Subject: Jockey wheel for our light trailers

Hello,

We build about 60,000 light trailers a year and need a jockey wheel for them: the small wheel at the drawbar that is wound down by hand to hold up a parked trailer, set the coupling's height and let the owner push the trailer about. We want to buy it complete for about €22.

Parked, it carries 150 kg without bending. Pushed by hand over paving and gravel it carries 90 kg, and it must never go flat. The owner needs 210 mm of lift in no more than 60 turns, with no more than 60 N of hand force at full load, and the drawbar must stay where it is left.

The drawbar has a flat upright face with two holes for M10 bolts, side by side at 105 mm centres. Dealers also stock clamps for 48 mm round jockey wheels, so the body must fit those. The owner sets the unit's height on the drawbar without tools, using at most 150 N, and that fixing must hold the full load. If it is left loose at the usual parking height, the drawbar must not come down.

On the road the wheel must not swing about, and its underside may be at most 400 mm below the bolt holes.

Wound in, the unit must fit a carton 700 mm long, handle included. It should weigh no more than 7 kg. It lives outdoors all year, in road spray and winter salt.

Regards,
Purchasing, trailer division

---

**What the load does**

150 kg is 1,500 N, upwards at the tyre. A wheel that steers itself must trail behind its swivel axis, so this load also bends the leg. Winding is worst at full extension. Salt, low hand force and a price of €22 all point to few, simple pieces.

**Lifting 1,500 N with one hand**

A rack and pinion is quick, but a pinion of 12 mm pitch radius on a 100 mm crank needs 1,500 × 12 / 100 = 180 N, three times the limit, and a pawl to hold it. A screw holds itself. I choose Tr 18 x 4: 210 mm takes 53 turns, where the 2 mm pitch would take 105. Its lead angle is 4.55 degrees, so it locks at a friction of about 0.08 or more.

The crank can sit at the side, with bevel gears, or directly on top of the screw. The side crank adds two gears and a housing, which the price doesn't allow. On top it is.

The screw turns in the outer tube under a bought 51102 thrust bearing, and its nut sits on the end of the inner tube. The tyre's grip on the ground keeps the inner tube from turning, so the screw climbs and takes the drawbar with it.

**Where the wheel goes**

A wheel straight under the tube has no trail, so it wouldn't follow a push. The tube's mouth would also have to stay above the 200 mm tyre and a fork crown, at about 211 mm. With the same travel and clamp height, the wound-in unit would be about 708 mm long and the tyre 445 mm below the bolts; to fit, it would need less travel and a lower clamp. So the wheel stands beside the leg, trailing by 130 mm. The tyre then clears the tubes by nearly 10 mm, and the mouth comes down to 129 mm above the floor.

The price is a moment of 1,500 × 0.13 = 195 Nm. The outer tube must be 48 mm; with a 2.5 mm wall its section modulus is 3,865 mm³ and the stress in the full section 50 MPa. The inner tube, 42 x 3, has 3,347 mm³ and 58 MPa. The inner tube is S355. Parked, small spots at the slots in the outer tube's foot reach about 355 MPa by estimate, where S355 would have no reserve, so that tube is S500MC: 500 / 355 leaves 40%. The inner tube slides in a 43 mm bore.

Wound out, 80 mm of leg, with the nut's flange on top, remains above the slots in the outer tube's foot. With the wheel swivelled towards a slot, the leg bears with 195,000 / 80 = 2,440 N at each end. At a friction of 0.15 this adds 730 N to the screw's load, making 2,230 N. The torque is 2,230 × 8 × tan(4.55° + 8.8°) = 4.2 Nm, or 42 N on a 100 mm crank. A 70 mm crank would need the full 60 N, so I keep 100.

**Two stops and a straight wheel**

Two fork arms, 40 x 6 S355 strip, are welded to opposite sides of the inner tube. Wound fully in, their roots enter two slots in the outer tube's lower edge. That ends the travel and keeps the wheel from swivelling, either way round. Outwards, the nut meets a spring pin in the screw's tip after 230 mm.

**The wheel**

Air is ruled out, so the tyre is solid rubber. Over a 10 mm lip, a 200 mm wheel under 900 N needs about 440 N of push and a 160 mm wheel about 500 N, so I take 200. The rubber is built in two layers, each under 25 mm thick: a hard base that the rim pinches and a softer tread.

The rim is two drawn halves of 1.5 mm DC01, riveted back to back. Each holds a nylon bush. At 750 N on a land 20 x 8 mm the pressure is 4.7 MPa, and 2.8 MPa when rolling, so ball bearings aren't worth their cost. The axle is 20 x 2 tube; solid bar would add 0.14 kg, which the mass limit can't spare.

**Holding on to the drawbar**

A pin through holes in the tube would hold surely, but only in steps, and it would weaken the tube. I use a lever clamp: a pressed base bolted to the drawbar, a jaw hinged 35 mm to one side of the tube's axis, and an M10 lever screw 30 mm to the other. I estimate that 100 N on the grip gives 3.8 kN in the greased screw. The jaw presses the tube with 3.8 × 65 / 35 = 7.1 kN, and two faces at a friction of 0.15 hold 2.1 kN.

For the lever left loose, two bolted saddles grip the tube about 1.5 mm below the jaw, as a stop collar. They need 1,500 / (2 × 0.15) = 5 kN of squeeze, or 1.25 kN from each of four M8 bolts.

**Making 60,000 a year**

At this volume press tools pay. Base, jaw, saddles, cap and rim halves are blanked, drawn and pierced, with bend radii to suit each sheet and no undercuts; castings would be heavier and need machining. The fork arms are stamped. Tubes are sawn to length. The crank and the lever are bent rod, with room left between bend and thread or weld. The screw's thread is rolled, and its nut is pressed and sintered, then tapped. Knob, grip and bushes are moulded, with draft. Bearing, pins, rivets, washers and the saddles' bolts and nuts are bought in standard sizes. Steel parts are zinc plated, weldments after welding; screw and nut are blackened and run in grease.

**Putting it together**

Weld and plate first: arms to inner tube, cap to outer tube, crank to boss, collar to lever, nut to clamp base. Wind the nut on the greased screw, drive in the stop pin, lower both into the inner tube and strike three dimples into the nut's pockets. Press the bushes into the rim halves, close these round the tyre and rivet. Fit wheel, axle and split pins. Add the bearing, slide the outer tube over and bolt on the saddles. Slide on the clamp with its jaw pinned in, and screw in the lever. Last come the top washer and the crank with its knob, cross-pinned to the screw. Wind every unit to both stops.

**Check against the brief**

- Price €22: not costed; pieces, tools and labour must be summed before release. Top crank, pressed clamps and nylon bushes serve it.
- 150 kg parked: missed. The tubes are lightly stressed, and the outer one has 40% in hand at its slots, but I estimate that small spots at the clamp base's bolt holes and the jaw's slot reach yield. There is no reserve. Both places must be strengthened until the sum leaves one, which adds mass. The whole unit is then to be tested.
- 90 kg rolling: to be tested. The tyre can't go flat.
- Lift 210 mm: met, 230. Turns: met, 53 for 210 mm, where 60 are allowed.
- Hand force 60 N: 42 N by the sum above, to be tested at full extension.
- Stays where left: the thread locks at normal greased friction; to be tested with vibration.
- Bolt pattern 105 mm and 48 mm body: met, with 11 mm holes for M10 at 105 mm and a 48 mm tube.
- Clamp at 150 N: 2.1 kN at 100 N by estimate; to be tested, with a dry tube and a greased thread.
- Height set without tools: met only for lowering the tube, by up to 95 mm. Missed for raising it above its fitted height, because the saddles must first be moved with spanners. A stop collar that the load itself tightens, and that the owner frees by hand, must replace them; one closed by hand could be left loose like the lever. Its grip and the force to free it, at most 150 N, are to be tested.
- Lever left loose: the drawbar settles about 1.5 mm onto the saddles; their grip is to be tested. If the tube is lowered through the clamp, the saddles must be reset with spanners.
- No swinging on the road: wound fully in, the slots lock the wheel to the outer tube, but only the lever's clamp keeps that tube from turning, and the lever can work loose. Missed until its catch is worked out, then to be tested with vibration.
- Underside 400 mm below the bolts: met, 363, with the tube at its fitted height. A tube left lowered in the clamp must first be raised again.
- Carton 700 mm: met, 626 over the knob.
- Mass 7 kg: no margin. I sum 7.01 kg with the screw as plain bar, a miss of 9 g; the thread's groove takes off about 0.1 kg. The saddles with their bolts, nuts and washers weigh about 0.8 kg, and the collar in their place must save what the other changes add. To be weighed.
- Salt: to be tested. There are no seals, and regreasing means driving out the crank's pin. A seal where the screw leaves the cap, and a grease point that needs no dismantling, must be added.

These weak spots stay open: a side push of 300 N on top of the full parked load, fully out with the wheel sideways, bends the 4 mm clamp base. The fork's root starts to yield at about 450 N sideways on the tyre. The buyer must be asked what side push to allow for, and base and root thickened to bear it. About 180 N on the lever begins to dish the jaw, which must be stiffened along with its slot. Full M8 torque closes the saddles' flanges, a fault that goes when the stop collar replaces them. I accept the leg's 1 mm of play, and that the drawbar bolts can be reached only with the jaw open. The gravest weak spot is still open: on the road, the lever alone keeps the tube from dropping. If it works loose, the wheel can strike the road at speed, so a spring catch must keep the lever from turning back, at whatever angle it comes tight.

I haven't drawn the stronger clamp and fork root, the stop collar, the lever's catch, the seal or the grease point yet: the model below still has the saddles and the weak spots. All of these changes hold up its release, and the mass must then be summed again.

design.py (build123d, millimetres) builds the pieces and their assembly, and ends with product, the parts list, where each made piece names the folder of its shop programs.

FILE: design.py
"""Trailer jockey wheel: a screw jack on a castor wheel, with a lever clamp and a saddle clamp."""
from math import cos, radians, sin, sqrt, tan

from build123d import *


# Wheel
TYRE_D, SIDEWALL_R, SHOULDER_R = 200, 81, 10
TYRE_W, TREAD_W, TREAD_CROWN = 50, 42, 1.5
GROOVES, GROOVE_R, GROOVE_PITCH, GROOVE_W = 3, 73, 4.5, 1.4
TYRE_FOOT_R, TYRE_BASE_R, TYRE_BASE_CROWN = 52, 75.5, 125  # two layers, each cured under 25 thick
TYRE_PINCH = 0.5  # each rim half squeezes the tyre by this
RIM_D, STEP_R, WEB_R, DISH_R, LIP_R, RIM_BEND, LIP_BEND = 126, 27, 30.5, 48, 55, 4, 9
RIM_W, RIM_T, STEP_H = 44, 1.5, 6.5
HUB_D, HUB_W, HUB_EDGE, HUB_BEND, HUB_HOLE = 32, 54, 3, 8, 25
RIVETS, RIVET_D, RIVET_PCD, RIVET_HOLE = 5, 6, 79, 6.2
JIG_HOLES, JIG_HOLE, JIG_TURN = 2, 4.5, 90  # they line the rim halves up for riveting
BUSH_L, BUSH_BORE, BUSH_LAND, BUSH_RELIEF, BUSH_FLOAT, BUSH_GRIP = 29, 20.6, 8, 21.5, 0.2, 0.08
AXLE_D, AXLE_WALL, SPLIT_PIN_D = 20, 2, 4  # holes for ISO 1234 split pins
SPLIT_PIN_CURLS = ((1, 4, 115), (-1, 6, 140))  # side, radius and angle of each leg
AXLE_L, SPLIT_PIN_Y = 89, 38.5

# Fork
TRAIL, ROOT_X = 130, -1.5  # the axle's offset, and where the arms meet the inner tube
ARM_W, ARM_SLOPE, ARM_TIP, ARM_TIP_R, ARM_HOLE, ARM_BEND = 40, 15, 20, 25, 20.5, 30
ARM_T, ARM_BEND_R, ARM_K, FORK_GAP = 6, 6, 0.38, 60
WELD_W, WELD_OVER = 11, 1  # across both beads of an arm, and past its edges

# Tubes
TUBE_D, TUBE_L, DOME_R = 48, 358, 10  # fits the standard 48 mm jockey wheel clamp
CAP_H = 12
TUBE_WALL, DOME_HOLE = 2.5, 15.5
SLOT_DEPTH, SLOT_MOUTH, SLOT_END = 29, 15, 13
LEG_D = 42
LEG_WALL, LEG_L, DIMPLES, DIMPLE_PCD, DIMPLE_ANGLE, DIMPLE_DOWN = 3, 350, 3, 30, 118, 12

# Screw drive
SCREW_D, PITCH, SCREW_L = 18, 4, 285  # trapezoidal thread Tr 18 x 4 to ISO 2904, 7H/7e, greased
TIP_D, TIP_L, STOP_PIN_H = 13, 12, 7  # the plain tip that takes the stop pin
NECK_D, NECK_L, COLLAR_D, COLLAR_H, JOURNAL_D, JOURNAL_L = 17, 6, 26, 6, 14.95, 32
NUT_D, NUT_H, NUT_FLANGE, NOTCH_D = 35.5, 26, 4, 3
BEARING_BORE, BEARING_D, BEARING_H, RACE_BORE, RACE_H = 15, 28, 9, 16, 3  # ISO 104, 51102
TOP_WASHER = (15, 36, 2.5)  # bore, outside, thickness: NF E 25-513 series L, M14
END_PLAY = 1

# Crank
BOSS_D, BOSS_L, CHAMFER = 21, 30, 0.5
BOSS_BORE, BOSS_DEPTH, ROD_HOLE = 15, 18, 10.1
PIN_D, PIN_L, PIN_WALL, PIN_H = 5, 22, 1, 9  # ISO 8752 spring pin
ROD_D, ROD_BEND, ROD_CHAMFER = 10, 12, 1
CRANK_R, CRANK_RISE = 100, 34
STUB_D, STUB_L = 8, 9  # the end of the crank, whose shoulder carries the knob
KNOB_D, KNOB_H, HEAD_H, STEM_D, KNOB_LIFT = 55, 59, 24, 25, 12.5
LOBES, LOBE_EDGE, TOP_EDGE, SCALLOP_R, SCALLOP_AT, HEAD_DRAFT = 4, 5, 3.5, 70, 22.5, 2
KNOB_WALL, KNOB_BORE, KNOB_HOLE, KNOB_RIBS, RECESS_D, RECESS_H = 2.5, 11.2, 8.3, 6, 22, 8
RIB_T, DRAFT = 1.5, 0.6  # of moulded ribs and cores

# Lever clamp
BASE_T, BASE_BEND, JAW_T, JAW_BEND = 4, 3.5, 5, 4
BASE_L, BASE_W, BASE_BACK, BASE_FRONT, BASE_TOP_L, BASE_SEAT_D = 131, 51, 33, 3, 100, 48.2
MOUNT_PITCH, MOUNT_HOLE = 105, 11
PAD_L, PAD_W, PAD_H, PAD_CORNER, PAD_SLOPE, PAD_BEND = 123, 26, 1.2, 6, 30, 2
JAW_L, JAW_W, JAW_FRONT = 90, 42, 38
SEAT_D, SEAT_W, SEAT_ARC = TUBE_D - 0.08, 60, 110  # jaw and saddles are drawn tight on the tube
PIVOT_X, PIVOT_Y, PIVOT_D, PIVOT_L, PIVOT_WALL, PIVOT_HOLE = -35, 15, 8, 55, 1.5, 8.5  # ISO 8752 spring pin
LEVER_X, LEVER_SHANK, LEVER_ARM, LEVER_BEND = 30, 104, 91, 75
LEVER_TIP, LEVER_PITCH, LEVER_THREAD = 30, 1.5, 30  # M10; thread and collar are greased
LEVER_HOLE, LEVER_SLIDE = 11, 2  # the hole in the jaw is drawn out so that the jaw can lift
CLAMP_NUT_D, CLAMP_NUT_H, CLAMP_NUT_EDGE, PILOT_D, PILOT_HOLE = 16, 18, 1, 13, 13.2
LEVER_COLLAR_D, LEVER_COLLAR_H = 19, 5
LEVER_WASHER = (10.5, 25, 4)  # DIN 7349, M10
GRIP_L, GRIP_D, GRIP_NECK = 42, 20, 13.5
GRIP_BORE, GRIP_DEPTH, BEAD_D, BEAD_H = 9.8, 37, 11, 2

# Saddle clamp
SADDLE_W, SADDLE_H, SADDLE_T, SADDLE_CORNER, CROWN_HOLE = 113, 105, 3, 8, 6.5
BOLT_D, BOLT_AF, BOLT_X, BOLT_Z = 8, 13, 87, 77
SADDLE_GAP, BOLT_HOLE, BOLT_L = 2, 9, 25
WIDE_WASHER = (9, 28, 3)  # ISO 7094, M8

CRANK_TURN, KNOB_TURN, LEVER_TURN, WHEEL_TURN, SPLIT_PIN_TURN = 236.5, 21, 138, 234, 47
AXLE_Z, LEG_Z, TUBE_Z, SADDLE_Z, CLAMP_Z = TYRE_D / 2, 114, 157, 307, 391

# Sizes that follow from the others
TUBE_TOP = TUBE_Z + TUBE_L + CAP_H
COLLAR_Z = TUBE_TOP - TUBE_WALL - BEARING_H
BOSS_Z = TUBE_TOP + TOP_WASHER[2] + END_PLAY
CROSS_HOLE_H = BOSS_Z + PIN_H - COLLAR_Z
STOP_PIN_Z = COLLAR_Z - SCREW_L + STOP_PIN_H
NUT_Z = LEG_Z + LEG_L + NUT_FLANGE - NUT_H
POCKET_H = NUT_H - NUT_FLANGE - DIMPLE_DOWN
KNOB_SEAT_H = KNOB_H - RECESS_H - KNOB_WALL
CRANK_END = KNOB_LIFT + KNOB_SEAT_H + STUB_L
PAD_Y = BASE_BACK - BASE_T - PAD_H
EYE_R = JAW_L / 2 + PIVOT_X
FLANGE_Y = SADDLE_GAP / 2 + SADDLE_T
ROOT_Y = sqrt((LEG_D / 2) ** 2 - ROOT_X**2)
ROOT_L = (FORK_GAP / 2 - ROOT_Y - ARM_BEND_R * (1 - cos(radians(ARM_BEND)))) / sin(radians(ARM_BEND))
KNEE_X = TRAIL + ROOT_X - ROOT_L * cos(radians(ARM_BEND)) - ARM_BEND_R * sin(radians(ARM_BEND))
KNEE_L = radians(ARM_BEND) * (ARM_BEND_R + ARM_K * ARM_T)
ROOT_H = (KNEE_X + KNEE_L + ROOT_L) * tan(radians(ARM_SLOPE))
ROOT_OUT = ROOT_Y * sin(radians(ARM_BEND)) - ROOT_X * cos(radians(ARM_BEND))
STOP_L = sqrt(ROOT_OUT**2 + (TUBE_D**2 - LEG_D**2) / 4) - ROOT_OUT  # this far from its root, each arm meets the end of its slot
STOP_X = ROOT_X - STOP_L * cos(radians(ARM_BEND))
STOP_Z = AXLE_Z + ROOT_H - STOP_L * tan(radians(ARM_SLOPE)) + ARM_W / 2 / cos(radians(ARM_SLOPE))
WIND_IN = TUBE_Z + SLOT_DEPTH - SLOT_END / 2 + sqrt((SLOT_END / 2) ** 2 - STOP_X**2) - STOP_Z
WIND_OUT = NUT_Z - STOP_PIN_Z - PIN_D / 2

UP = (Align.CENTER, Align.CENTER, Align.MIN)
DOWN = (Align.CENTER, Align.CENTER, Align.MAX)


def make_outer_tube():
    """Its two opposite slots lock the fork for the road, with the wheel either way round."""
    with BuildPart() as tube:
        Cylinder(TUBE_D / 2, TUBE_L, align=UP)
        Hole(TUBE_D / 2 - TUBE_WALL)
        with BuildSketch(Plane.XZ), Locations((0, SLOT_DEPTH - SLOT_END / 2)):
            mouth = SLOT_END / 2 - SLOT_DEPTH
            Circle(SLOT_END / 2)
            Polygon((-SLOT_MOUTH / 2, mouth), (SLOT_MOUTH / 2, mouth), (SLOT_END / 2, 0), (-SLOT_END / 2, 0), align=None)
        extrude(amount=TUBE_D, both=True, mode=Mode.SUBTRACT)
    return tube.part


def cap_form(skin, height=CAP_H):
    """The room inside the cap or, with the sheet as skin, its outside."""
    with BuildPart() as form:
        with Locations((0, 0, skin - TUBE_WALL)):
            Cylinder(TUBE_D / 2 - TUBE_WALL + skin, height - TUBE_WALL + skin, align=DOWN)
        fillet(form.edges().sort_by(Axis.Z)[-1], DOME_R - TUBE_WALL + skin)
    return form.part


def make_tube_cap():
    """It rests on the thrust bearing; the origin is the middle of its top."""
    with BuildPart() as cap:
        add(cap_form(TUBE_WALL))
        add(cap_form(0), mode=Mode.SUBTRACT)
        Hole(DOME_HOLE / 2)
    return cap.part


def dimple_cones(tip_r, height):
    """Cones that point at the axis, from the inner tube's skin in to tip_r."""
    depth = LEG_D / 2 - tip_r
    with BuildPart() as cones, Locations((0, 0, height)), PolarLocations(tip_r, DIMPLES):
        Cone(0, depth * tan(radians(DIMPLE_ANGLE / 2)), depth, rotation=(0, 90, 0), align=UP)
    return cones.part


def make_inner_tube():
    """The spindle nut's flange sits on its end; dimples, struck into the nut's pockets, key it and keep it down."""
    with BuildPart() as tube:
        add(dimple_cones(DIMPLE_PCD / 2, LEG_L - DIMPLE_DOWN))
        Cylinder((LEG_D - LEG_WALL) / 2, LEG_L, align=UP, mode=Mode.INTERSECT)
        add(make_ring(LEG_D - 2 * LEG_WALL, LEG_D, LEG_L))
        add(dimple_cones(DIMPLE_PCD / 2 + LEG_WALL, LEG_L - DIMPLE_DOWN), mode=Mode.SUBTRACT)
    return tube.part


def make_spindle():
    """The origin is the face of the collar that carries the bearing."""
    with BuildPart() as spindle:
        with Locations((0, 0, TIP_L - SCREW_L)):
            Cylinder(SCREW_D / 2, SCREW_L - TIP_L - COLLAR_H - NECK_L, align=UP)
        chamfer(spindle.edges().sort_by(Axis.Z)[0], PITCH / 2)
        add(Pos(Z=-COLLAR_H) * chamfered_ring(TIP_D, COLLAR_D, COLLAR_H))
        Cylinder(NECK_D / 2, COLLAR_H + NECK_L, align=DOWN)
        Cylinder(TIP_D / 2, SCREW_L, align=DOWN)
        Cylinder(JOURNAL_D / 2, JOURNAL_L, align=UP)
        chamfer([spindle.edges().sort_by(Axis.Z)[end] for end in (0, -1)], ROD_CHAMFER)
        with Locations(Plane.XZ), Locations((0, CROSS_HOLE_H), (0, STOP_PIN_H - SCREW_L)):
            Hole(PIN_D / 2)
    return spindle.part


def make_spindle_nut(bore=SCREW_D, pockets=True):
    """A notch in the flange stands over each pocket, and sets the drill jig and the dimpling tool."""
    with BuildPart() as nut:
        Cylinder(NUT_D / 2, NUT_H - NUT_FLANGE, align=UP)
        chamfer(nut.edges().sort_by(Axis.Z)[0], ROD_CHAMFER)
        with BuildSketch(Plane.XY.offset(NUT_H)):
            Circle(LEG_D / 2)
            with PolarLocations(LEG_D / 2, DIMPLES):
                Circle(NOTCH_D / 2, mode=Mode.SUBTRACT)
        extrude(amount=-NUT_FLANGE)
        Hole(bore / 2)
        if pockets:
            add(dimple_cones(DIMPLE_PCD / 2, POCKET_H), mode=Mode.SUBTRACT)
    return nut.part


def make_crank_boss():
    with BuildPart() as boss:
        Cylinder(BOSS_D / 2, BOSS_L, align=UP)
        chamfer(boss.edges().filter_by(GeomType.CIRCLE), CHAMFER)
        Cylinder(BOSS_BORE / 2, BOSS_DEPTH, align=UP, mode=Mode.SUBTRACT)
        Hole(ROD_HOLE / 2)
        with Locations(Location((0, 0, PIN_H), (90, 0, 0))):
            Hole(PIN_D / 2)
    return boss.part


def bent_rod(*corners):
    """Rod that rises from the origin and is bent in the xz plane."""
    with BuildPart() as rod:
        with BuildLine(Plane.XZ):
            FilletPolyline((0, 0), *corners, radius=ROD_BEND)
        with BuildSketch():
            Circle(ROD_D / 2)
        sweep()
        chamfer(rod.faces().filter_by(GeomType.PLANE).edges(), ROD_CHAMFER)
    return rod.part


def make_crank():
    end = CRANK_RISE + CRANK_END
    with BuildPart() as crank:
        add(bent_rod((0, CRANK_RISE), (CRANK_R, CRANK_RISE), (CRANK_R, end)))
        with Locations((CRANK_R, 0, end - STUB_L)):
            add(make_ring(STUB_D, 2 * ROD_D, STUB_L), mode=Mode.SUBTRACT)
    return crank.part


def make_lever_screw():
    """The bead at the end of its arm bites into the grip."""
    arm_end = Pos(Z=LEVER_SHANK) * Rot(Y=LEVER_BEND) * Pos(Z=LEVER_ARM)
    with BuildPart() as screw:
        add(bent_rod((0, LEVER_SHANK), (arm_end.position.X, arm_end.position.Z)))
        with Locations(arm_end * Pos(Z=-ROD_CHAMFER)):
            Cylinder(BEAD_D / 2, BEAD_H, align=DOWN)
    return screw.part


def knob_head(wall):
    """The lobed head or, with a wall, the room inside it."""
    with BuildPart() as head:
        with BuildSketch(Plane.XY.offset(KNOB_H - HEAD_H).rotated((0, 0, 180 / LOBES))) as outline:
            Circle(KNOB_D / 2 - wall)
            with PolarLocations(SCALLOP_AT + SCALLOP_R, LOBES):
                Circle(SCALLOP_R + wall, mode=Mode.SUBTRACT)
            fillet(outline.vertices(), LOBE_EDGE - wall)
        extrude(amount=HEAD_H - wall, taper=HEAD_DRAFT)
        fillet(head.edges().group_by(Axis.Z)[-1], TOP_EDGE - wall)
    return head.part


def make_knob():
    """It spins on the tips of its ribs; the floor of its recess lies between the crank's shoulder and the push-on washer."""
    with BuildPart() as knob:
        add(knob_head(0))
        add(knob_head(KNOB_WALL), mode=Mode.SUBTRACT)
        Cone(STEM_D / 2, RECESS_D / 2 + KNOB_WALL, KNOB_H - KNOB_WALL, align=UP)
        fillet(knob.edges().sort_by(Axis.Z)[0], KNOB_WALL / 2)
        with BuildSketch(Plane.XY.offset(KNOB_H)):
            Circle(RECESS_D / 2)
        extrude(amount=-RECESS_H, taper=HEAD_DRAFT, mode=Mode.SUBTRACT)
        with BuildSketch() as core:
            Circle(STEM_D / 2 - KNOB_WALL)
            with PolarLocations(STEM_D / 2, KNOB_RIBS):
                Rectangle(STEM_D - ROD_D, RIB_T, mode=Mode.SUBTRACT)
            fillet(core.vertices().sort_by_distance((0, 0, 0))[2 * KNOB_RIBS:], RIB_T / 2)
        extrude(amount=KNOB_SEAT_H, taper=DRAFT, mode=Mode.SUBTRACT)
        with BuildSketch():
            Circle(KNOB_BORE / 2)
        extrude(amount=KNOB_SEAT_H, taper=DRAFT, mode=Mode.SUBTRACT)
        Hole(KNOB_HOLE / 2)
    return knob.part


def make_front_fork_arm():
    """A sloping flat bar, bent in to the inner tube about an upright line; the origin is the middle of the wheel."""
    slope = radians(ARM_SLOPE)
    along = Vector(cos(slope), 0, sin(slope))
    with BuildPart() as arm:
        sections = []
        for share in (0, 0.5, 1):
            centre = Pos(KNEE_X, ARM_BEND_R - FORK_GAP / 2, (KNEE_X + share * KNEE_L) * tan(slope))
            with BuildSketch(centre * Rot(Z=share * ARM_BEND) * Plane.YZ.location) as bar, Locations((-ARM_BEND_R, 0)):
                Rectangle(ARM_T, ARM_W / cos(slope), align=(Align.MAX, Align.CENTER))
            sections.append(bar.sketch)
        loft()
        extrude(sections[-1], ROOT_L / cos(slope), along.rotate(Axis.Z, ARM_BEND))
        extrude(sections[0], TRAIL + ARM_TIP, -along)
        with BuildSketch(Plane.XZ), Locations(Rot(Z=ARM_SLOPE) * Pos(X=ARM_TIP_R - ARM_TIP)):
            Rectangle(TRAIL, TRAIL, align=(Align.MAX, Align.CENTER))
            Circle(ARM_TIP_R, mode=Mode.SUBTRACT)
        extrude(amount=FORK_GAP, mode=Mode.SUBTRACT)
        with Locations(Plane.XZ):
            Hole(ARM_HOLE / 2)
    return arm.part


def make_rear_fork_arm():
    return mirror(make_front_fork_arm(), Plane.XZ)


def rim_section(outside=RIM_D / 2):
    """The sheet of a rim half: hub, step, flat web, dish and lip."""
    hub_h, lip_h = (HUB_W - RIM_T) / 2, (RIM_W - RIM_T) / 2
    hub = [((HUB_D - RIM_T) / 2 - h * tan(radians(DRAFT)), h) for h in (hub_h, STEP_H + RIM_T)]
    with BuildSketch(Plane.XZ) as section:
        with BuildLine():
            FilletPolyline((0, hub_h), *hub, (STEP_R, STEP_H), (WEB_R, RIM_T / 2), (DISH_R, RIM_T / 2), (LIP_R, lip_h),
                           (outside, lip_h), radius=[HUB_EDGE, HUB_BEND, RIM_BEND, RIM_BEND, RIM_BEND, LIP_BEND])
        trace(line_width=RIM_T)
    return section.sketch


def make_rim_half():
    with BuildPart() as rim:
        revolve(rim_section(), Axis.Z)
        Hole(HUB_HOLE / 2)
        with PolarLocations(RIVET_PCD / 2, RIVETS):
            Hole(RIVET_HOLE / 2)
        with PolarLocations(RIVET_PCD / 2, JIG_HOLES, JIG_TURN):
            Hole(JIG_HOLE / 2)
    return rim.part


def tyre_layer(mode):
    """The solid tyre, inside or outside the crowned face on which its two layers are bonded; the seam lies in a groove."""
    bead, seat = RIM_W / 2 - RIM_T + TYRE_PINCH, RIM_T / 2 - TYRE_PINCH
    shoulder = TYRE_D / 2 - TREAD_CROWN
    with BuildPart() as layer:
        with BuildSketch(Plane.XZ) as section:
            with BuildLine():
                FilletPolyline((DISH_R + seat, 0), (LIP_R + seat, bead), (RIM_D / 2 + seat, bead),
                               (RIM_D / 2 + RIM_T, TYRE_W / 2), (SIDEWALL_R, TYRE_W / 2), (shoulder, TREAD_W / 2),
                               radius=[LIP_BEND - RIM_T / 2, CHAMFER, RIM_T, SHOULDER_R])
                mirror(about=Plane.XZ)
                ThreePointArc((shoulder, TREAD_W / 2), (TYRE_D / 2, 0), (shoulder, -TREAD_W / 2))
            make_face()
            fillet(section.vertices().group_by(Axis.X)[-1], SHOULDER_R)
            split(bisect_by=Plane.YZ.offset(TYRE_FOOT_R))
            with Locations((GROOVE_R, 0)), GridLocations(GROOVE_PITCH, TYRE_W, GROOVES, 2):
                Circle(GROOVE_W / 2, mode=Mode.SUBTRACT)
            with Locations((TYRE_BASE_R - TYRE_BASE_CROWN, 0)):
                Circle(TYRE_BASE_CROWN, mode=mode)
        revolve(axis=Axis.Z)
    return layer.part


def make_tyre_base():
    """Hard rubber, 90 Shore A, that keeps the tyre from stretching off; its foot is wedged between the rim halves."""
    return tyre_layer(Mode.INTERSECT)


def make_tyre():
    """The tread, 70 Shore A, vulcanised on the base."""
    return tyre_layer(Mode.SUBTRACT)


def make_hub_bush():
    """One is pressed into each rim half, and they meet in the middle. The outer end has the straight bore, and runs against the fork."""
    slope, seat_r, seat_h = tan(radians(DRAFT)), (HUB_D + BUSH_GRIP) / 2 - RIM_T, HUB_W / 2 - RIM_T - BUSH_FLOAT
    with BuildPart() as bush:
        Cone(seat_r, seat_r - seat_h * slope, seat_h, align=UP)
        fillet(bush.edges().sort_by(Axis.Z)[-1], HUB_EDGE - RIM_T / 2)
        Cylinder((HUB_HOLE + BUSH_GRIP) / 2, BUSH_L, align=UP)
        Hole(BUSH_BORE / 2)
        Cone(BUSH_RELIEF / 2, BUSH_BORE / 2, BUSH_L - BUSH_LAND, align=UP, mode=Mode.SUBTRACT)
    return bush.part


def make_axle():
    with BuildPart() as axle:
        Cylinder(AXLE_D / 2, AXLE_L)
        chamfer(axle.edges().filter_by(GeomType.CIRCLE), CHAMFER)
        Hole(AXLE_D / 2 - AXLE_WALL)
        with Locations(Plane.YZ), GridLocations(0, 2 * SPLIT_PIN_Y, 1, 2):
            Hole(SPLIT_PIN_D / 2)
    return axle.part


def base_form(skin):
    """The room inside the base's channel or, with the sheet as skin, its outside. A raised pad stiffens the web."""
    back, less = BASE_BACK - BASE_T + skin, 2 * skin * tan(radians(PAD_SLOPE / 2))
    with BuildPart() as form:
        Box(BASE_L + 4 * BASE_T, 2 * back, BASE_W - 2 * (BASE_T - skin))
        fillet(form.edges().filter_by(Axis.X).group_by(Axis.Y)[-1], BASE_BEND + skin)
        with BuildSketch(Plane.XZ.offset(-back)):
            RectangleRounded(PAD_L - less, PAD_W - less, PAD_CORNER - less / 2)
        extrude(amount=PAD_H, taper=90 - PAD_SLOPE, mode=Mode.SUBTRACT)
        fillet(form.faces().filter_by(Axis.Y).sort_by(Axis.Y)[1].edges(), PAD_BEND + BASE_T - skin)
        fillet(form.faces().filter_by(Axis.Y).sort_by(Axis.Y)[2].inner_wires().edges(), PAD_BEND + skin)
    return form.part

def make_clamp_base():
    """A channel whose flanges seat the tube; the origin is on the tube's axis."""
    with BuildPart() as base:
        add(base_form(BASE_T))
        add(base_form(0), mode=Mode.SUBTRACT)
        with BuildSketch():
            Polygon((0, BASE_FRONT), (BASE_TOP_L / 2, BASE_FRONT), (BASE_L / 2, BASE_BACK - 2 * BASE_T),
                    (BASE_L / 2, BASE_BACK), (0, BASE_BACK), align=None)
            mirror(about=Plane.YZ)
            Circle(BASE_SEAT_D / 2, mode=Mode.SUBTRACT)
        extrude(amount=BASE_W, both=True, mode=Mode.INTERSECT)
        with Locations((PIVOT_X, PIVOT_Y)):
            Hole(PIVOT_D / 2)
        with Locations(Plane.XZ):
            with GridLocations(MOUNT_PITCH, 0, 2, 1):
                Hole(MOUNT_HOLE / 2)
            with Locations((LEVER_X, 0)):
                Hole(PILOT_HOLE / 2)
    return base.part

def jaw_form(skin):
    """The room inside the jaw's channel and its two lipped seats or, with the sheet as skin, their outside."""
    with BuildPart() as form:
        channel = Box(JAW_L + 4 * JAW_T, 2 * (JAW_FRONT - JAW_T + skin), JAW_W - 2 * (JAW_T - skin))
        Cylinder(SEAT_D / 2 + skin, SEAT_W + 2 * (JAW_T - skin))
        fillet(form.edges().filter_by(GeomType.CIRCLE).sort_by(Axis.Z)[1:-1], JAW_BEND + JAW_T - skin)
        split(bisect_by=Plane.XZ)
        add(channel)  # behind the tube's axis the flanges stay flat, for the pivot eyes
        fillet(form.edges().filter_by(Axis.X).group_by(Axis.Y)[0], JAW_BEND + skin)
    return form.part


def make_clamp_jaw():
    """It hangs on the pivot pin by two legs; the origin is on the tube's axis."""
    lip_end = JAW_FRONT * tan(radians(SEAT_ARC / 2))
    with BuildPart() as jaw:
        add(jaw_form(JAW_T))
        add(jaw_form(0), mode=Mode.SUBTRACT)
        with BuildSketch() as side:
            Rectangle(JAW_L, JAW_FRONT, align=(Align.CENTER, Align.MAX))
            with Locations((PIVOT_X, 0)):
                SlotCenterToCenter(2 * PIVOT_Y, 2 * EYE_R, rotation=90)
            Circle(SEAT_D / 2 + JAW_T + JAW_BEND, mode=Mode.SUBTRACT)
            with Locations((PIVOT_X, PIVOT_Y)):
                Circle(EYE_R)  # a full eye round the pivot hole
            fillet(side.vertices().sort_by_distance((PIVOT_X, 0, 0))[0], JAW_T)
            fillet(side.vertices().group_by(Axis.X)[-1].sort_by(Axis.Y)[-1], JAW_T)
            Polygon((0, 0), (-lip_end, -JAW_FRONT), (lip_end, -JAW_FRONT), align=None)
            Rectangle(JAW_L, 2 * JAW_FRONT, mode=Mode.INTERSECT)
        extrude(amount=SEAT_W, both=True, mode=Mode.INTERSECT)
        with Locations((PIVOT_X, PIVOT_Y)):
            Hole(PIVOT_HOLE / 2)
        with BuildSketch(Plane.XZ), Locations((LEVER_X + LEVER_SLIDE / 2, 0)):
            SlotCenterToCenter(LEVER_SLIDE, LEVER_HOLE)
        extrude(amount=JAW_FRONT, mode=Mode.SUBTRACT)
    return jaw.part


def chamfered_ring(bore, outside, height):
    with BuildPart() as ring:
        Cylinder(outside / 2, height, align=UP)
        chamfer(ring.edges().filter_by(GeomType.CIRCLE), CHAMFER)
        Hole(bore / 2)
    return ring.part


def make_clamp_nut():
    """Its pilot finds the hole in the base; the long thread keeps the lever from cocking."""
    with BuildPart() as nut:
        Cylinder(CLAMP_NUT_D / 2, CLAMP_NUT_H, align=UP)
        chamfer(nut.edges().sort_by(Axis.Z)[-1], CLAMP_NUT_EDGE)
        Cylinder(PILOT_D / 2, BASE_T, align=DOWN)
        Hole(ROD_D / 2)
    return nut.part


def make_lever_collar():
    return chamfered_ring(ROD_HOLE, LEVER_COLLAR_D, LEVER_COLLAR_H)


def make_lever_grip():
    widest = (GRIP_D / 2, GRIP_L - GRIP_D / 2)
    with BuildPart() as grip:
        with BuildSketch(Plane.XZ):
            with BuildLine():
                Polyline((0, GRIP_L), (0, 0), (GRIP_NECK / 2, 0))
                TangentArc(widest, (GRIP_NECK / 2, 0), tangent=(0, -1))
                TangentArc(widest, (0, GRIP_L), tangent=(0, 1))
            make_face()
        revolve(axis=Axis.Z)
        with BuildSketch():
            Circle(GRIP_BORE / 2)
        extrude(amount=GRIP_DEPTH, taper=DRAFT, mode=Mode.SUBTRACT)
    return grip.part


def saddle_form(skin):
    """The room between the two saddles or, with the sheet as skin, their outside."""
    with BuildPart() as form:
        with BuildSketch() as section:
            Circle(SEAT_D / 2 + skin)
            Rectangle(SADDLE_W + 4 * SADDLE_T, SADDLE_GAP + 2 * skin)
            fillet(section.vertices().filter_by_position(Axis.X, -TUBE_D, TUBE_D), 2 * SADDLE_T - skin)
        extrude(amount=SADDLE_H / 2 + 2 * SADDLE_T, both=True)
    return form.part


def make_saddle():
    with BuildPart() as saddle:
        add(saddle_form(SADDLE_T))
        add(saddle_form(0), mode=Mode.SUBTRACT)
        with BuildSketch(Plane.XZ):
            RectangleRounded(SADDLE_W, SADDLE_H, SADDLE_CORNER)
        extrude(amount=TUBE_D, mode=Mode.INTERSECT)
        with Locations(Plane.XZ):
            Hole(CROWN_HOLE / 2)
            with GridLocations(BOLT_X, BOLT_Z, 2, 2):
                Hole(BOLT_HOLE / 2)
    return saddle.part


# Bought parts and weld metal

def make_fork_weld():
    """The beads round the root of the front arm; the origin is the middle of the wheel."""
    with BuildPart() as weld:
        with BuildSketch(Plane.YZ.offset(TRAIL)), Locations((-LEG_D / 2, ROOT_H)):
            SlotOverall(ARM_W / cos(radians(ARM_SLOPE)) + 2 * WELD_OVER, WELD_W, rotation=90)
            split(bisect_by=Plane.YZ.offset(-LEG_D / 2))
        revolve(axis=Axis((TRAIL, -LEG_D / 2, 0), (0, 0, 1)))
        add(make_front_fork_arm(), mode=Mode.SUBTRACT)
        with Locations((TRAIL, 0, 0)):
            Cylinder(LEG_D / 2, LEG_L, mode=Mode.SUBTRACT)
    return weld.part


def make_ring(bore, outside, height):
    with BuildPart() as ring:
        Cylinder(outside / 2, height, align=UP)
        Hole(bore / 2)
    return ring.part


def make_spring_pin(d, length, wall):
    with BuildPart() as pin:
        with Locations((0, 0, -length / 2)):
            add(chamfered_ring(d - 2 * wall, d, length))
        Box(0.6 * wall, d, length, align=(Align.CENTER, Align.MIN, Align.CENTER), mode=Mode.SUBTRACT)
    return pin.part


def make_push_on_washer():
    """Its sloping teeth bite the rod."""
    bite, root, outside, strip, height, teeth, slit = STUB_D / 2 - 0.04, 6.2, 7.7, 0.3, 1.5, 6, 1
    with BuildPart() as washer:
        with BuildSketch(Plane.XZ):
            Polygon((root, 0), (outside, 0), (outside, strip), (root, strip), (bite, height), (bite, height - strip), align=None)
        revolve(axis=Axis.Z)
        with PolarLocations(bite - strip, teeth):
            Box(2 * (root - bite), slit, height, align=UP, mode=Mode.SUBTRACT)
    return washer.part


def hexagon(flats, height):
    with BuildPart() as head:
        Cylinder(flats * 0.6, height, align=UP)
        chamfer(head.edges().filter_by(GeomType.CIRCLE), flats * 0.105)
        with BuildSketch():
            RegularPolygon(flats / 2, 6, major_radius=False)
        extrude(amount=height, mode=Mode.INTERSECT)
    return head.part


def make_saddle_bolt():
    with BuildPart() as bolt:
        add(hexagon(BOLT_AF, 5.3))
        Cylinder(BOLT_D / 2, BOLT_L, align=DOWN)
        chamfer(bolt.edges().sort_by(Axis.Z)[0], 0.6)
    return bolt.part


def make_saddle_nut():
    with BuildPart() as nut:
        add(hexagon(BOLT_AF, 6.8))
        with Locations(nut.faces().sort_by(Axis.Z)[-1]):
            Cone(6.1, 5.2, 2.4, align=UP)
        Hole(BOLT_D / 2)
    return nut.part


def make_rivet(d, grip):
    with BuildPart() as rivet:
        with BuildSketch(Plane.XZ):
            with BuildLine():
                half = Polyline((0, 0.6 * d), (0, -grip / 2), (d / 2, -grip / 2), (d / 2, 0), (0.875 * d, 0))
                TangentArc(half @ 0, half @ 1, tangent=(1, 0))
            make_face()
        revolve(axis=Axis.Z)
        mirror(about=Plane.XY.offset(-grip / 2))
    return rivet.part


def make_split_pin():
    """Half-round wire across the axle, with its eye on one side and its legs curled back on the other."""
    wire_r, neck, eye_end, eye_w, tail = 1.8, -12.5, -19.5, 3, 8
    with BuildPart() as pin:
        for side, radius, curl in SPLIT_PIN_CURLS:
            with BuildLine():
                eye = FilletPolyline((AXLE_D / 2, 0), (neck, 0), (eye_end, side * eye_w), (eye_end, 0), radius=[SPLIT_PIN_D, wire_r])
                leg = JernArc(eye @ 0, (1, 0), radius, side * curl)
                PolarLine(leg @ 1, tail, side * curl)
            with BuildSketch(Plane.YZ):
                Circle(wire_r)
                split(bisect_by=Plane.YZ, keep=Keep.TOP if side > 0 else Keep.BOTTOM)
            sweep()
    return pin.part


if __name__ == "__main__":
    rim_half, rivet, split_pin = make_rim_half(), make_rivet(RIVET_D, 2 * RIM_T), make_split_pin()
    bush, spring_pin, fork_weld = make_hub_bush(), make_spring_pin(PIN_D, PIN_L, PIN_WALL), make_fork_weld()
    saddle, bolt, lock_nut, wide_washer = make_saddle(), make_saddle_bolt(), make_saddle_nut(), make_ring(*WIDE_WASHER)
    front, rear = Rot(X=90), Rot(X=-90)
    hub = Pos(-TRAIL, 0, AXLE_Z)
    wheel, axle = hub * front * Rot(Z=WHEEL_TURN), hub * front * Rot(Z=SPLIT_PIN_TURN)
    boss = Pos(Z=BOSS_Z) * Rot(Z=CRANK_TURN)
    knob = boss * Pos(CRANK_R, 0, BOSS_DEPTH + CRANK_RISE + KNOB_LIFT) * Rot(Z=KNOB_TURN)
    clamp = Pos(Z=CLAMP_Z)
    lever = clamp * Pos(X=LEVER_X) * front * Rot(Z=LEVER_TURN)
    grip = lever * Pos(Z=LEVER_SHANK - LEVER_TIP) * Rot(Y=LEVER_BEND) * Pos(Z=LEVER_ARM - GRIP_DEPTH)
    bolts = [Pos(x * BOLT_X / 2, 0, SADDLE_Z + z * BOLT_Z / 2) for x in (-1, 1) for z in (-1, 1)]
    on_flange, on_washer = Pos(Z=FLANGE_Y), Pos(Z=FLANGE_Y + WIDE_WASHER[2]) * Rot(Z=30)
    assembly = Compound(children=[
        clamp * make_clamp_base(),  # Clamp base-1
        clamp * Pos(LEVER_X, PAD_Y) * front * make_clamp_nut(),  # Clamp nut-1
        clamp * Pos(PIVOT_X, PIVOT_Y) * make_spring_pin(PIVOT_D, PIVOT_L, PIVOT_WALL),  # Pivot pin-1
        clamp * make_clamp_jaw(),  # Clamp jaw-1
        lever * Pos(Z=-LEVER_TIP) * make_lever_screw(),  # Lever screw-1
        lever * Pos(Z=JAW_FRONT) * make_ring(*LEVER_WASHER),  # Lever washer-1
        lever * Pos(Z=JAW_FRONT + LEVER_WASHER[2]) * make_lever_collar(),  # Lever collar-1
        grip * make_lever_grip(),  # Lever grip-1
        Pos(Z=TUBE_Z) * make_outer_tube(),  # Outer tube-1
        Pos(Z=TUBE_TOP) * make_tube_cap(),  # Tube cap-1
        Pos(Z=TUBE_TOP) * make_ring(*TOP_WASHER),  # Top washer-1
        *[Pos(Z=SADDLE_Z) * Rot(Z=turn) * saddle for turn in (0, 180)],  # Saddle
        *[at * front * on_flange * wide_washer for at in bolts[:2]],  # Yellow washer
        *[at * front * on_flange * wide_washer for at in bolts[2:]],  # Wide washer
        *[at * rear * on_flange * wide_washer for at in bolts],  # Wide washer
        *[at * front * on_washer * bolt for at in bolts],  # Saddle bolt
        *[at * rear * on_washer * lock_nut for at in bolts],  # Saddle nut
        Pos(Z=COLLAR_Z) * Rot(Z=CRANK_TURN) * make_spindle(),  # Spindle-1
        Pos(Z=COLLAR_Z) * make_ring(BEARING_BORE, BEARING_D, BEARING_H - RACE_H),  # Bearing shaft ring-1
        Pos(Z=COLLAR_Z + BEARING_H - RACE_H) * make_ring(RACE_BORE, BEARING_D, RACE_H),  # Bearing housing ring-1
        boss * make_crank_boss(),  # Crank boss-1
        boss * Pos(Z=PIN_H) * front * spring_pin,  # Spring pin-1
        Pos(Z=STOP_PIN_Z) * Rot(Z=CRANK_TURN) * front * Rot(Z=180) * spring_pin,  # Spring pin-2
        boss * Pos(Z=BOSS_DEPTH) * make_crank(),  # Crank-1
        knob * make_knob(),  # Knob-1
        knob * Pos(Z=KNOB_H - RECESS_H + END_PLAY / 4) * make_push_on_washer(),  # Push-on washer-1
        Pos(Z=LEG_Z) * make_inner_tube(),  # Inner tube-1
        Pos(Z=NUT_Z) * make_spindle_nut(),  # Spindle nut-1
        hub * make_front_fork_arm(),  # Front fork arm-1
        hub * make_rear_fork_arm(),  # Rear fork arm-1
        hub * fork_weld,  # Front fork weld-1
        hub * mirror(fork_weld, Plane.XZ),  # Rear fork weld-1
        axle * make_axle(),  # Axle-1
        *[axle * Pos(Z=side * SPLIT_PIN_Y) * split_pin for side in (1, -1)],  # Split pin
        wheel * make_tyre(),  # Tyre-1
        wheel * make_tyre_base(),  # Tyre base-1
        *[wheel * Rot(X=turn) * bush for turn in (0, 180)],  # Hub bush
        *[wheel * Rot(X=turn) * rim_half for turn in (0, 180)],  # Rim half
        *[wheel * at * Pos(Z=RIM_T) * rivet for at in PolarLocations(RIVET_PCD / 2, RIVETS)],  # Rim rivet
    ])

    def made(folder, material="mild steel S235", finish="zinc steel", **more):
        return {"folder": folder, "material": material, "finish": finish, **more}

    def bought(name, material="mild steel S235", finish="zinc steel", **more):
        return {"bought": name, "material": material, "finish": finish, **more}

    def thread(male, d, pitch, start, end):
        return [{"male": male, "d": d, "pitch": pitch, "from": [0, 0, start], "to": [0, 0, end]}]

    def copies(name, count):
        return [f"{name}-{n + 1}" for n in range(count)]

    def put(way, travel, *names):
        return {"put": names, "from": way, "travel": travel}

    ABOVE, BELOW, FRONT, REAR, LEFT = [0, 0, 1], [0, 0, -1], [0, -1, 0], [0, 1, 0], [-1, 0, 0]
    RATING = 1500  # newtons, parked
    SLACKENED, TAKEN_OUT, JAW_LIFT, JAW_OPEN, CRANKED = 2 * 360, 14 * 360, 2.2, 97, 30 * 360
    SADDLE_RISE, CLAMP_DROP = 1.4, 95
    corner_x = TRAIL - SADDLE_W / 2 + SADDLE_CORNER
    corner_z = AXLE_Z + WIND_IN + sqrt((TYRE_D / 2 + SADDLE_CORNER) ** 2 - corner_x**2)
    SADDLE_DROP = SADDLE_Z - SADDLE_H / 2 + SADDLE_CORNER - corner_z  # down to the tyre, with the fork locked for the road
    CLAMP_RISE = SADDLE_RISE + SADDLE_DROP
    S355, YELLOW_ZINC = "structural steel S355", "#b5a04e zinc"
    wound_in, wound_out = -WIND_IN * 360 / PITCH, WIND_OUT * 360 / PITCH
    bearing = bought("thrust ball bearing 51102, 15 x 28 x 9, greased", "bearing steel 100Cr6", "steel")
    washers = copies("Yellow washer", 2) + copies("Wide washer", 6)
    product = {
        "name": "Trailer jockey wheel",
        "yearly": 60000,
        "pieces": {
            "Outer tube": made("outer_tube", "structural steel S500MC"),  # small spots at its slots reach the yield of S355
            "Tube cap": made("tube_cap", S355),
            "Inner tube": made("inner_tube", S355, set=True),
            "Spindle": made("spindle", "steel C45", "blackened steel",
                            threads=thread(True, SCREW_D, PITCH, TIP_L - SCREW_L, -COLLAR_H - NECK_L)),
            "Spindle nut": made("spindle_nut", "sintered steel", "blackened steel", threads=thread(False, SCREW_D, PITCH, 0, NUT_H)),
            "Crank boss": made("crank_boss", S355),
            "Crank": made("crank", S355),
            "Knob": made("knob", "PP", "black plastic"),
            "Front fork arm": made("front_fork_arm", S355),
            "Rear fork arm": made("rear_fork_arm", S355),
            "Axle": made("axle"),
            "Rim half": made("rim_half", "steel DC01"),
            "Hub bush": made("hub_bush", "PA6", "black plastic"),
            "Tyre": made("tyre", "rubber NR", "black rubber"),
            "Tyre base": made("tyre_base", "rubber NR", "black rubber"),
            "Clamp base": made("clamp_base", S355),  # base, jaw and cap: in the cold-forming quality S355MC, which bends at 0.5 t
            "Clamp jaw": made("clamp_jaw", S355),
            "Clamp nut": made("clamp_nut", "cold-heading steel C10C", threads=thread(False, ROD_D, LEVER_PITCH, -BASE_T, CLAMP_NUT_H)),
            "Lever screw": made("lever_screw", S355, threads=thread(True, ROD_D, LEVER_PITCH, 0, LEVER_THREAD)),
            "Lever collar": made("lever_collar", "cold-heading steel C10C"),
            "Lever grip": made("lever_grip", "TPE", "black plastic"),
            "Saddle": made("saddle"),
            "Bearing shaft ring": bearing,
            "Bearing housing ring": bearing,
            "Front fork weld": bought("MAG filler wire ISO 14341 G3Si1", S355),
            "Rear fork weld": bought("MAG filler wire ISO 14341 G3Si1", S355),
            "Top washer": bought("washer NF E 25-513 L M14, 15 x 36 x 2.5"),
            "Lever washer": bought("washer DIN 7349 M10, 10.5 x 25 x 4"),
            "Wide washer": bought("washer ISO 7094 M8, 9 x 28 x 3"),
            "Yellow washer": bought("washer ISO 7094 M8, 9 x 28 x 3, yellow passivated", finish=YELLOW_ZINC),
            "Spring pin": bought("spring pin ISO 8752 5 x 22", "spring steel"),
            "Push-on washer": bought("push-on retaining clip for an 8 mm shaft", "spring steel"),
            "Split pin": bought("split pin ISO 1234 4 x 40", set=True),
            "Pivot pin": bought("spring pin ISO 8752 8 x 55", "spring steel"),
            "Rim rivet": {"bought": f"RIVET {RIVET_D}x{2 * RIM_T:g}", "finish": "zinc steel"},
            "Saddle bolt": {"bought": f"ISO4017 M{BOLT_D}x{BOLT_L}", "finish": YELLOW_ZINC},
            "Saddle nut": {"bought": f"ISO10511 M{BOLT_D}", "finish": "zinc steel"},
        },
        "bodies": {  # the axle and the washers under lever and boss are free to turn
            "clamp": ["Clamp base-1", "Clamp nut-1", "Pivot pin-1"],
            "jaw": ["Clamp jaw-1"],
            "lever": ["Lever screw-1", "Lever collar-1", "Lever washer-1", "Lever grip-1"],
            "tube": ["Outer tube-1", "Tube cap-1", "Top washer-1", "Bearing housing ring-1"],
            "saddle": [*copies("Saddle", 2), *washers, *copies("Saddle bolt", 4), *copies("Saddle nut", 4)],
            "crank": ["Spindle-1", "Bearing shaft ring-1", "Crank boss-1", *copies("Spring pin", 2), "Crank-1", "Push-on washer-1"],
            "knob": ["Knob-1"],
            "leg": ["Inner tube-1", "Spindle nut-1", "Front fork arm-1", "Rear fork arm-1", "Front fork weld-1", "Rear fork weld-1",
                    "Axle-1", *copies("Split pin", 2)],
            "wheel": ["Tyre-1", "Tyre base-1", *copies("Hub bush", 2), *copies("Rim half", 2), *copies("Rim rivet", RIVETS)],
        },
        "joins": [  # all welds are MAG; only the fork's beads are drawn
            ["Front fork arm-1", "Inner tube-1", "weld"],  # each arm: a fillet down its end and one down its inner face, full height
            ["Rear fork arm-1", "Inner tube-1", "weld"],
            ["Front fork weld-1", "Inner tube-1", "weld"],
            ["Rear fork weld-1", "Inner tube-1", "weld"],
            ["Tube cap-1", "Outer tube-1", "weld"],  # a butt seam all round, dressed flush
            ["Crank-1", "Crank boss-1", "weld"],
            ["Lever collar-1", "Lever screw-1", "weld"],
            ["Clamp nut-1", "Clamp base-1", "weld"],
            ["Inner tube-1", "Spindle nut-1", "crimp"],
            ["Spring pin-1", "Crank boss-1", "press"],
            ["Spring pin-1", "Spindle-1", "press"],
            ["Spring pin-2", "Spindle-1", "press"],
            ["Tyre-1", "Tyre base-1", "overmould"],
            ["Hub bush-1", "Rim half-1", "press"],
            ["Hub bush-2", "Rim half-2", "press"],
            ["Pivot pin-1", "Clamp base-1", "press"],
            ["Push-on washer-1", "Crank-1", "clamp"],
            ["Lever grip-1", "Lever screw-1", "press"],
        ],
        "joints": [
            # Two turns slacken the clamp; after fourteen the lever has left its nut, and the jaw can be swung open
            {"name": "lever", "type": "screw", "on": "clamp", "moves": "lever", "at": lever.position, "axis": FRONT,
             "pitch": LEVER_PITCH, "range": [0, TAKEN_OUT], "comes_out": True},
            {"name": "jaw", "type": "hinge", "on": "clamp", "moves": "jaw", "at": [PIVOT_X, PIVOT_Y, CLAMP_Z], "axis": BELOW,
             "range": [0, JAW_OPEN], "after": {"lever": TAKEN_OUT}},
            # The tube comes out sideways, through the opened jaw
            {"name": "height", "type": "turn-slide", "on": "clamp", "moves": "tube", "at": clamp.position, "axis": BELOW,
             "range": [-CLAMP_RISE, CLAMP_DROP], "comes_out": True, "holds_by": ["Clamp jaw-1", "Outer tube-1"],
             "after": {"crank": wound_in, "lever": SLACKENED, "jaw": JAW_LIFT, "saddle.slide": SADDLE_DROP}},
            # The saddles are a stop collar, set with a spanner; they move only once their four nuts are slackened
            {"name": "saddle", "type": "turn-slide", "on": "tube", "moves": "saddle", "at": [0, 0, SADDLE_Z], "axis": BELOW,
             "range": [-SADDLE_RISE, SADDLE_DROP], "after": {"crank": wound_in}, "holds_by": ["Saddle-1", "Outer tube-1"]},
            {"name": "crank", "type": "hinge", "on": "tube", "moves": "crank", "at": [0, 0, COLLAR_Z], "axis": ABOVE,
             "range": [wound_in, wound_out]},
            {"name": "knob", "type": "hinge", "on": "crank", "moves": "knob", "at": knob.position, "axis": ABOVE},
            {"name": "leg", "type": "turn-slide", "on": "tube", "moves": "leg", "at": [0, 0, TUBE_Z], "axis": BELOW,
             "range": [-WIND_IN, WIND_OUT]},
            {"name": "wheel", "type": "hinge", "on": "leg", "moves": "wheel", "at": hub.position, "axis": REAR},
        ],
        # Swivelling the leg also turns the crank or winds the nut along the spindle
        "couples": [{"follows": "leg.slide", "drive": "crank", "ratio": PITCH / 360, "between": ["Spindle nut-1", "Spindle-1"]}],

        "stops": [{"joint": "leg.slide", "at": -WIND_IN, "between": ["Front fork arm-1", "Outer tube-1"]},
                  {"joint": "leg.slide", "at": WIND_OUT, "between": ["Spindle nut-1", "Spring pin-2"]},
                  {"joint": "height.slide", "at": -CLAMP_RISE, "between": ["Saddle-1", "Clamp jaw-1"]},
                  {"joint": "saddle.slide", "at": SADDLE_DROP, "between": ["Saddle-1", "Tyre-1"]},
                  {"joint": "jaw", "at": JAW_OPEN, "between": ["Clamp jaw-1", "Clamp base-1"]}],

        "order": [
            {"group": "wheel", "steps": [
                {"group": "front half", "steps": [{"put": ["Rim half-1"]}, put(REAR, 40, "Hub bush-1")]},
                {"group": "tyre", "steps": [{"put": ["Tyre base-1"]}, put(FRONT, 60, "Tyre-1")]},  # in the mould
                {"put": ["Rim half-2"]}, put(FRONT, 40, "Hub bush-2"), put(FRONT, 60, "@tyre"), put(FRONT, 40, "@front half"),
                put(FRONT, 35, *copies("Rim rivet", RIVETS))]},
            {"group": "crank", "steps": [
                {"put": ["Crank boss-1"]}, put(ABOVE, 20, "Crank-1"), put(ABOVE, 70, "Knob-1"), put(ABOVE, 15, "Push-on washer-1")]},
            {"group": "clamp", "steps": [
                {"put": ["Clamp base-1"]}, put(FRONT, 30, "Clamp nut-1"), put(FRONT, 30, "Clamp jaw-1"), put(ABOVE, 70, "Pivot pin-1")]},
            {"group": "lever", "steps": [
                {"put": ["Lever screw-1"]}, put(REAR, 80, "Lever collar-1"), put(grip.z_axis.direction, 45, "Lever grip-1"),
                put(REAR, 80, "Lever washer-1")]},
            {"group": "tube", "steps": [{"put": ["Outer tube-1"]}, put(ABOVE, 10, "Tube cap-1")]},
            {"group": "drive", "steps": [  # the nut is screwed on
                {"put": ["Spindle-1"]}, put(BELOW, 245, "Spindle nut-1"), put(boss.y_axis.direction, 25, "Spring pin-2")]},
            {"put": ["Inner tube-1"]}, put(FRONT, 20, "Front fork arm-1"), put(REAR, 20, "Rear fork arm-1"),
            {"put": ["Front fork weld-1", "Rear fork weld-1"], "in_place": "poured"},  # the beads are laid molten
            put(ABOVE, 240, "@drive"),
            put(LEFT, 130, "@wheel"), put(FRONT, 90, "Axle-1"), put(-axle.x_axis.direction, 40, *copies("Split pin", 2)),
            put(ABOVE, 40, "Bearing shaft ring-1", "Bearing housing ring-1"), put(ABOVE, 400, "@tube"),
            put(FRONT, 30, "Saddle-1"), put(REAR, 30, "Saddle-2"), put(FRONT, 25, *washers[:4]),
            put(FRONT, 55, *copies("Saddle bolt", 4)), put(REAR, 25, *washers[4:]), put(REAR, 25, *copies("Saddle nut", 4)),
            put(ABOVE, 200, "@clamp"), put(FRONT, 70, "@lever"),
            put(ABOVE, 30, "Top washer-1"), put(ABOVE, 25, "@crank"), put(boss.y_axis.direction, 25, "Spring pin-1"),
        ],
        "show": [
            {"move": {"lever": SLACKENED}, "seconds": 0.7}, {"move": {"jaw": JAW_LIFT}, "seconds": 0.1},
            {"move": {"height.slide": CLAMP_DROP * 0.6}, "seconds": 0.6},
            {"move": {"jaw": 0}, "seconds": 0.1}, {"move": {"lever": 0}, "seconds": 0.7},
            {"move": {"crank": CRANKED, "knob": -CRANKED}, "seconds": 3.4, "steady": True},
            {"move": {"leg.turn": 150, "wheel": 360}, "seconds": 1.2},
        ],
        "carries": [{"on": ["Tyre-1"], "newtons": RATING, "way": ABOVE, "at": [-TRAIL, 0, 0]}],
        "stands": False,
        "mounted": ["Clamp base-1"],
        "part_of": "trailer",
        "spec": {
            "use": "vehicle, outdoor",
            "work": [{"drive": "crank", "by": "hand", "out": "leg.slide", "travel": 210, "newtons": RATING}],
            "loads": [{"on": "Tyre-1", "newtons": RATING, "way": ABOVE, "at": [-TRAIL, 0, 0]}],
            "mates": [["Clamp base-1", f"holes {MOUNT_PITCH}"]],
        },
    }
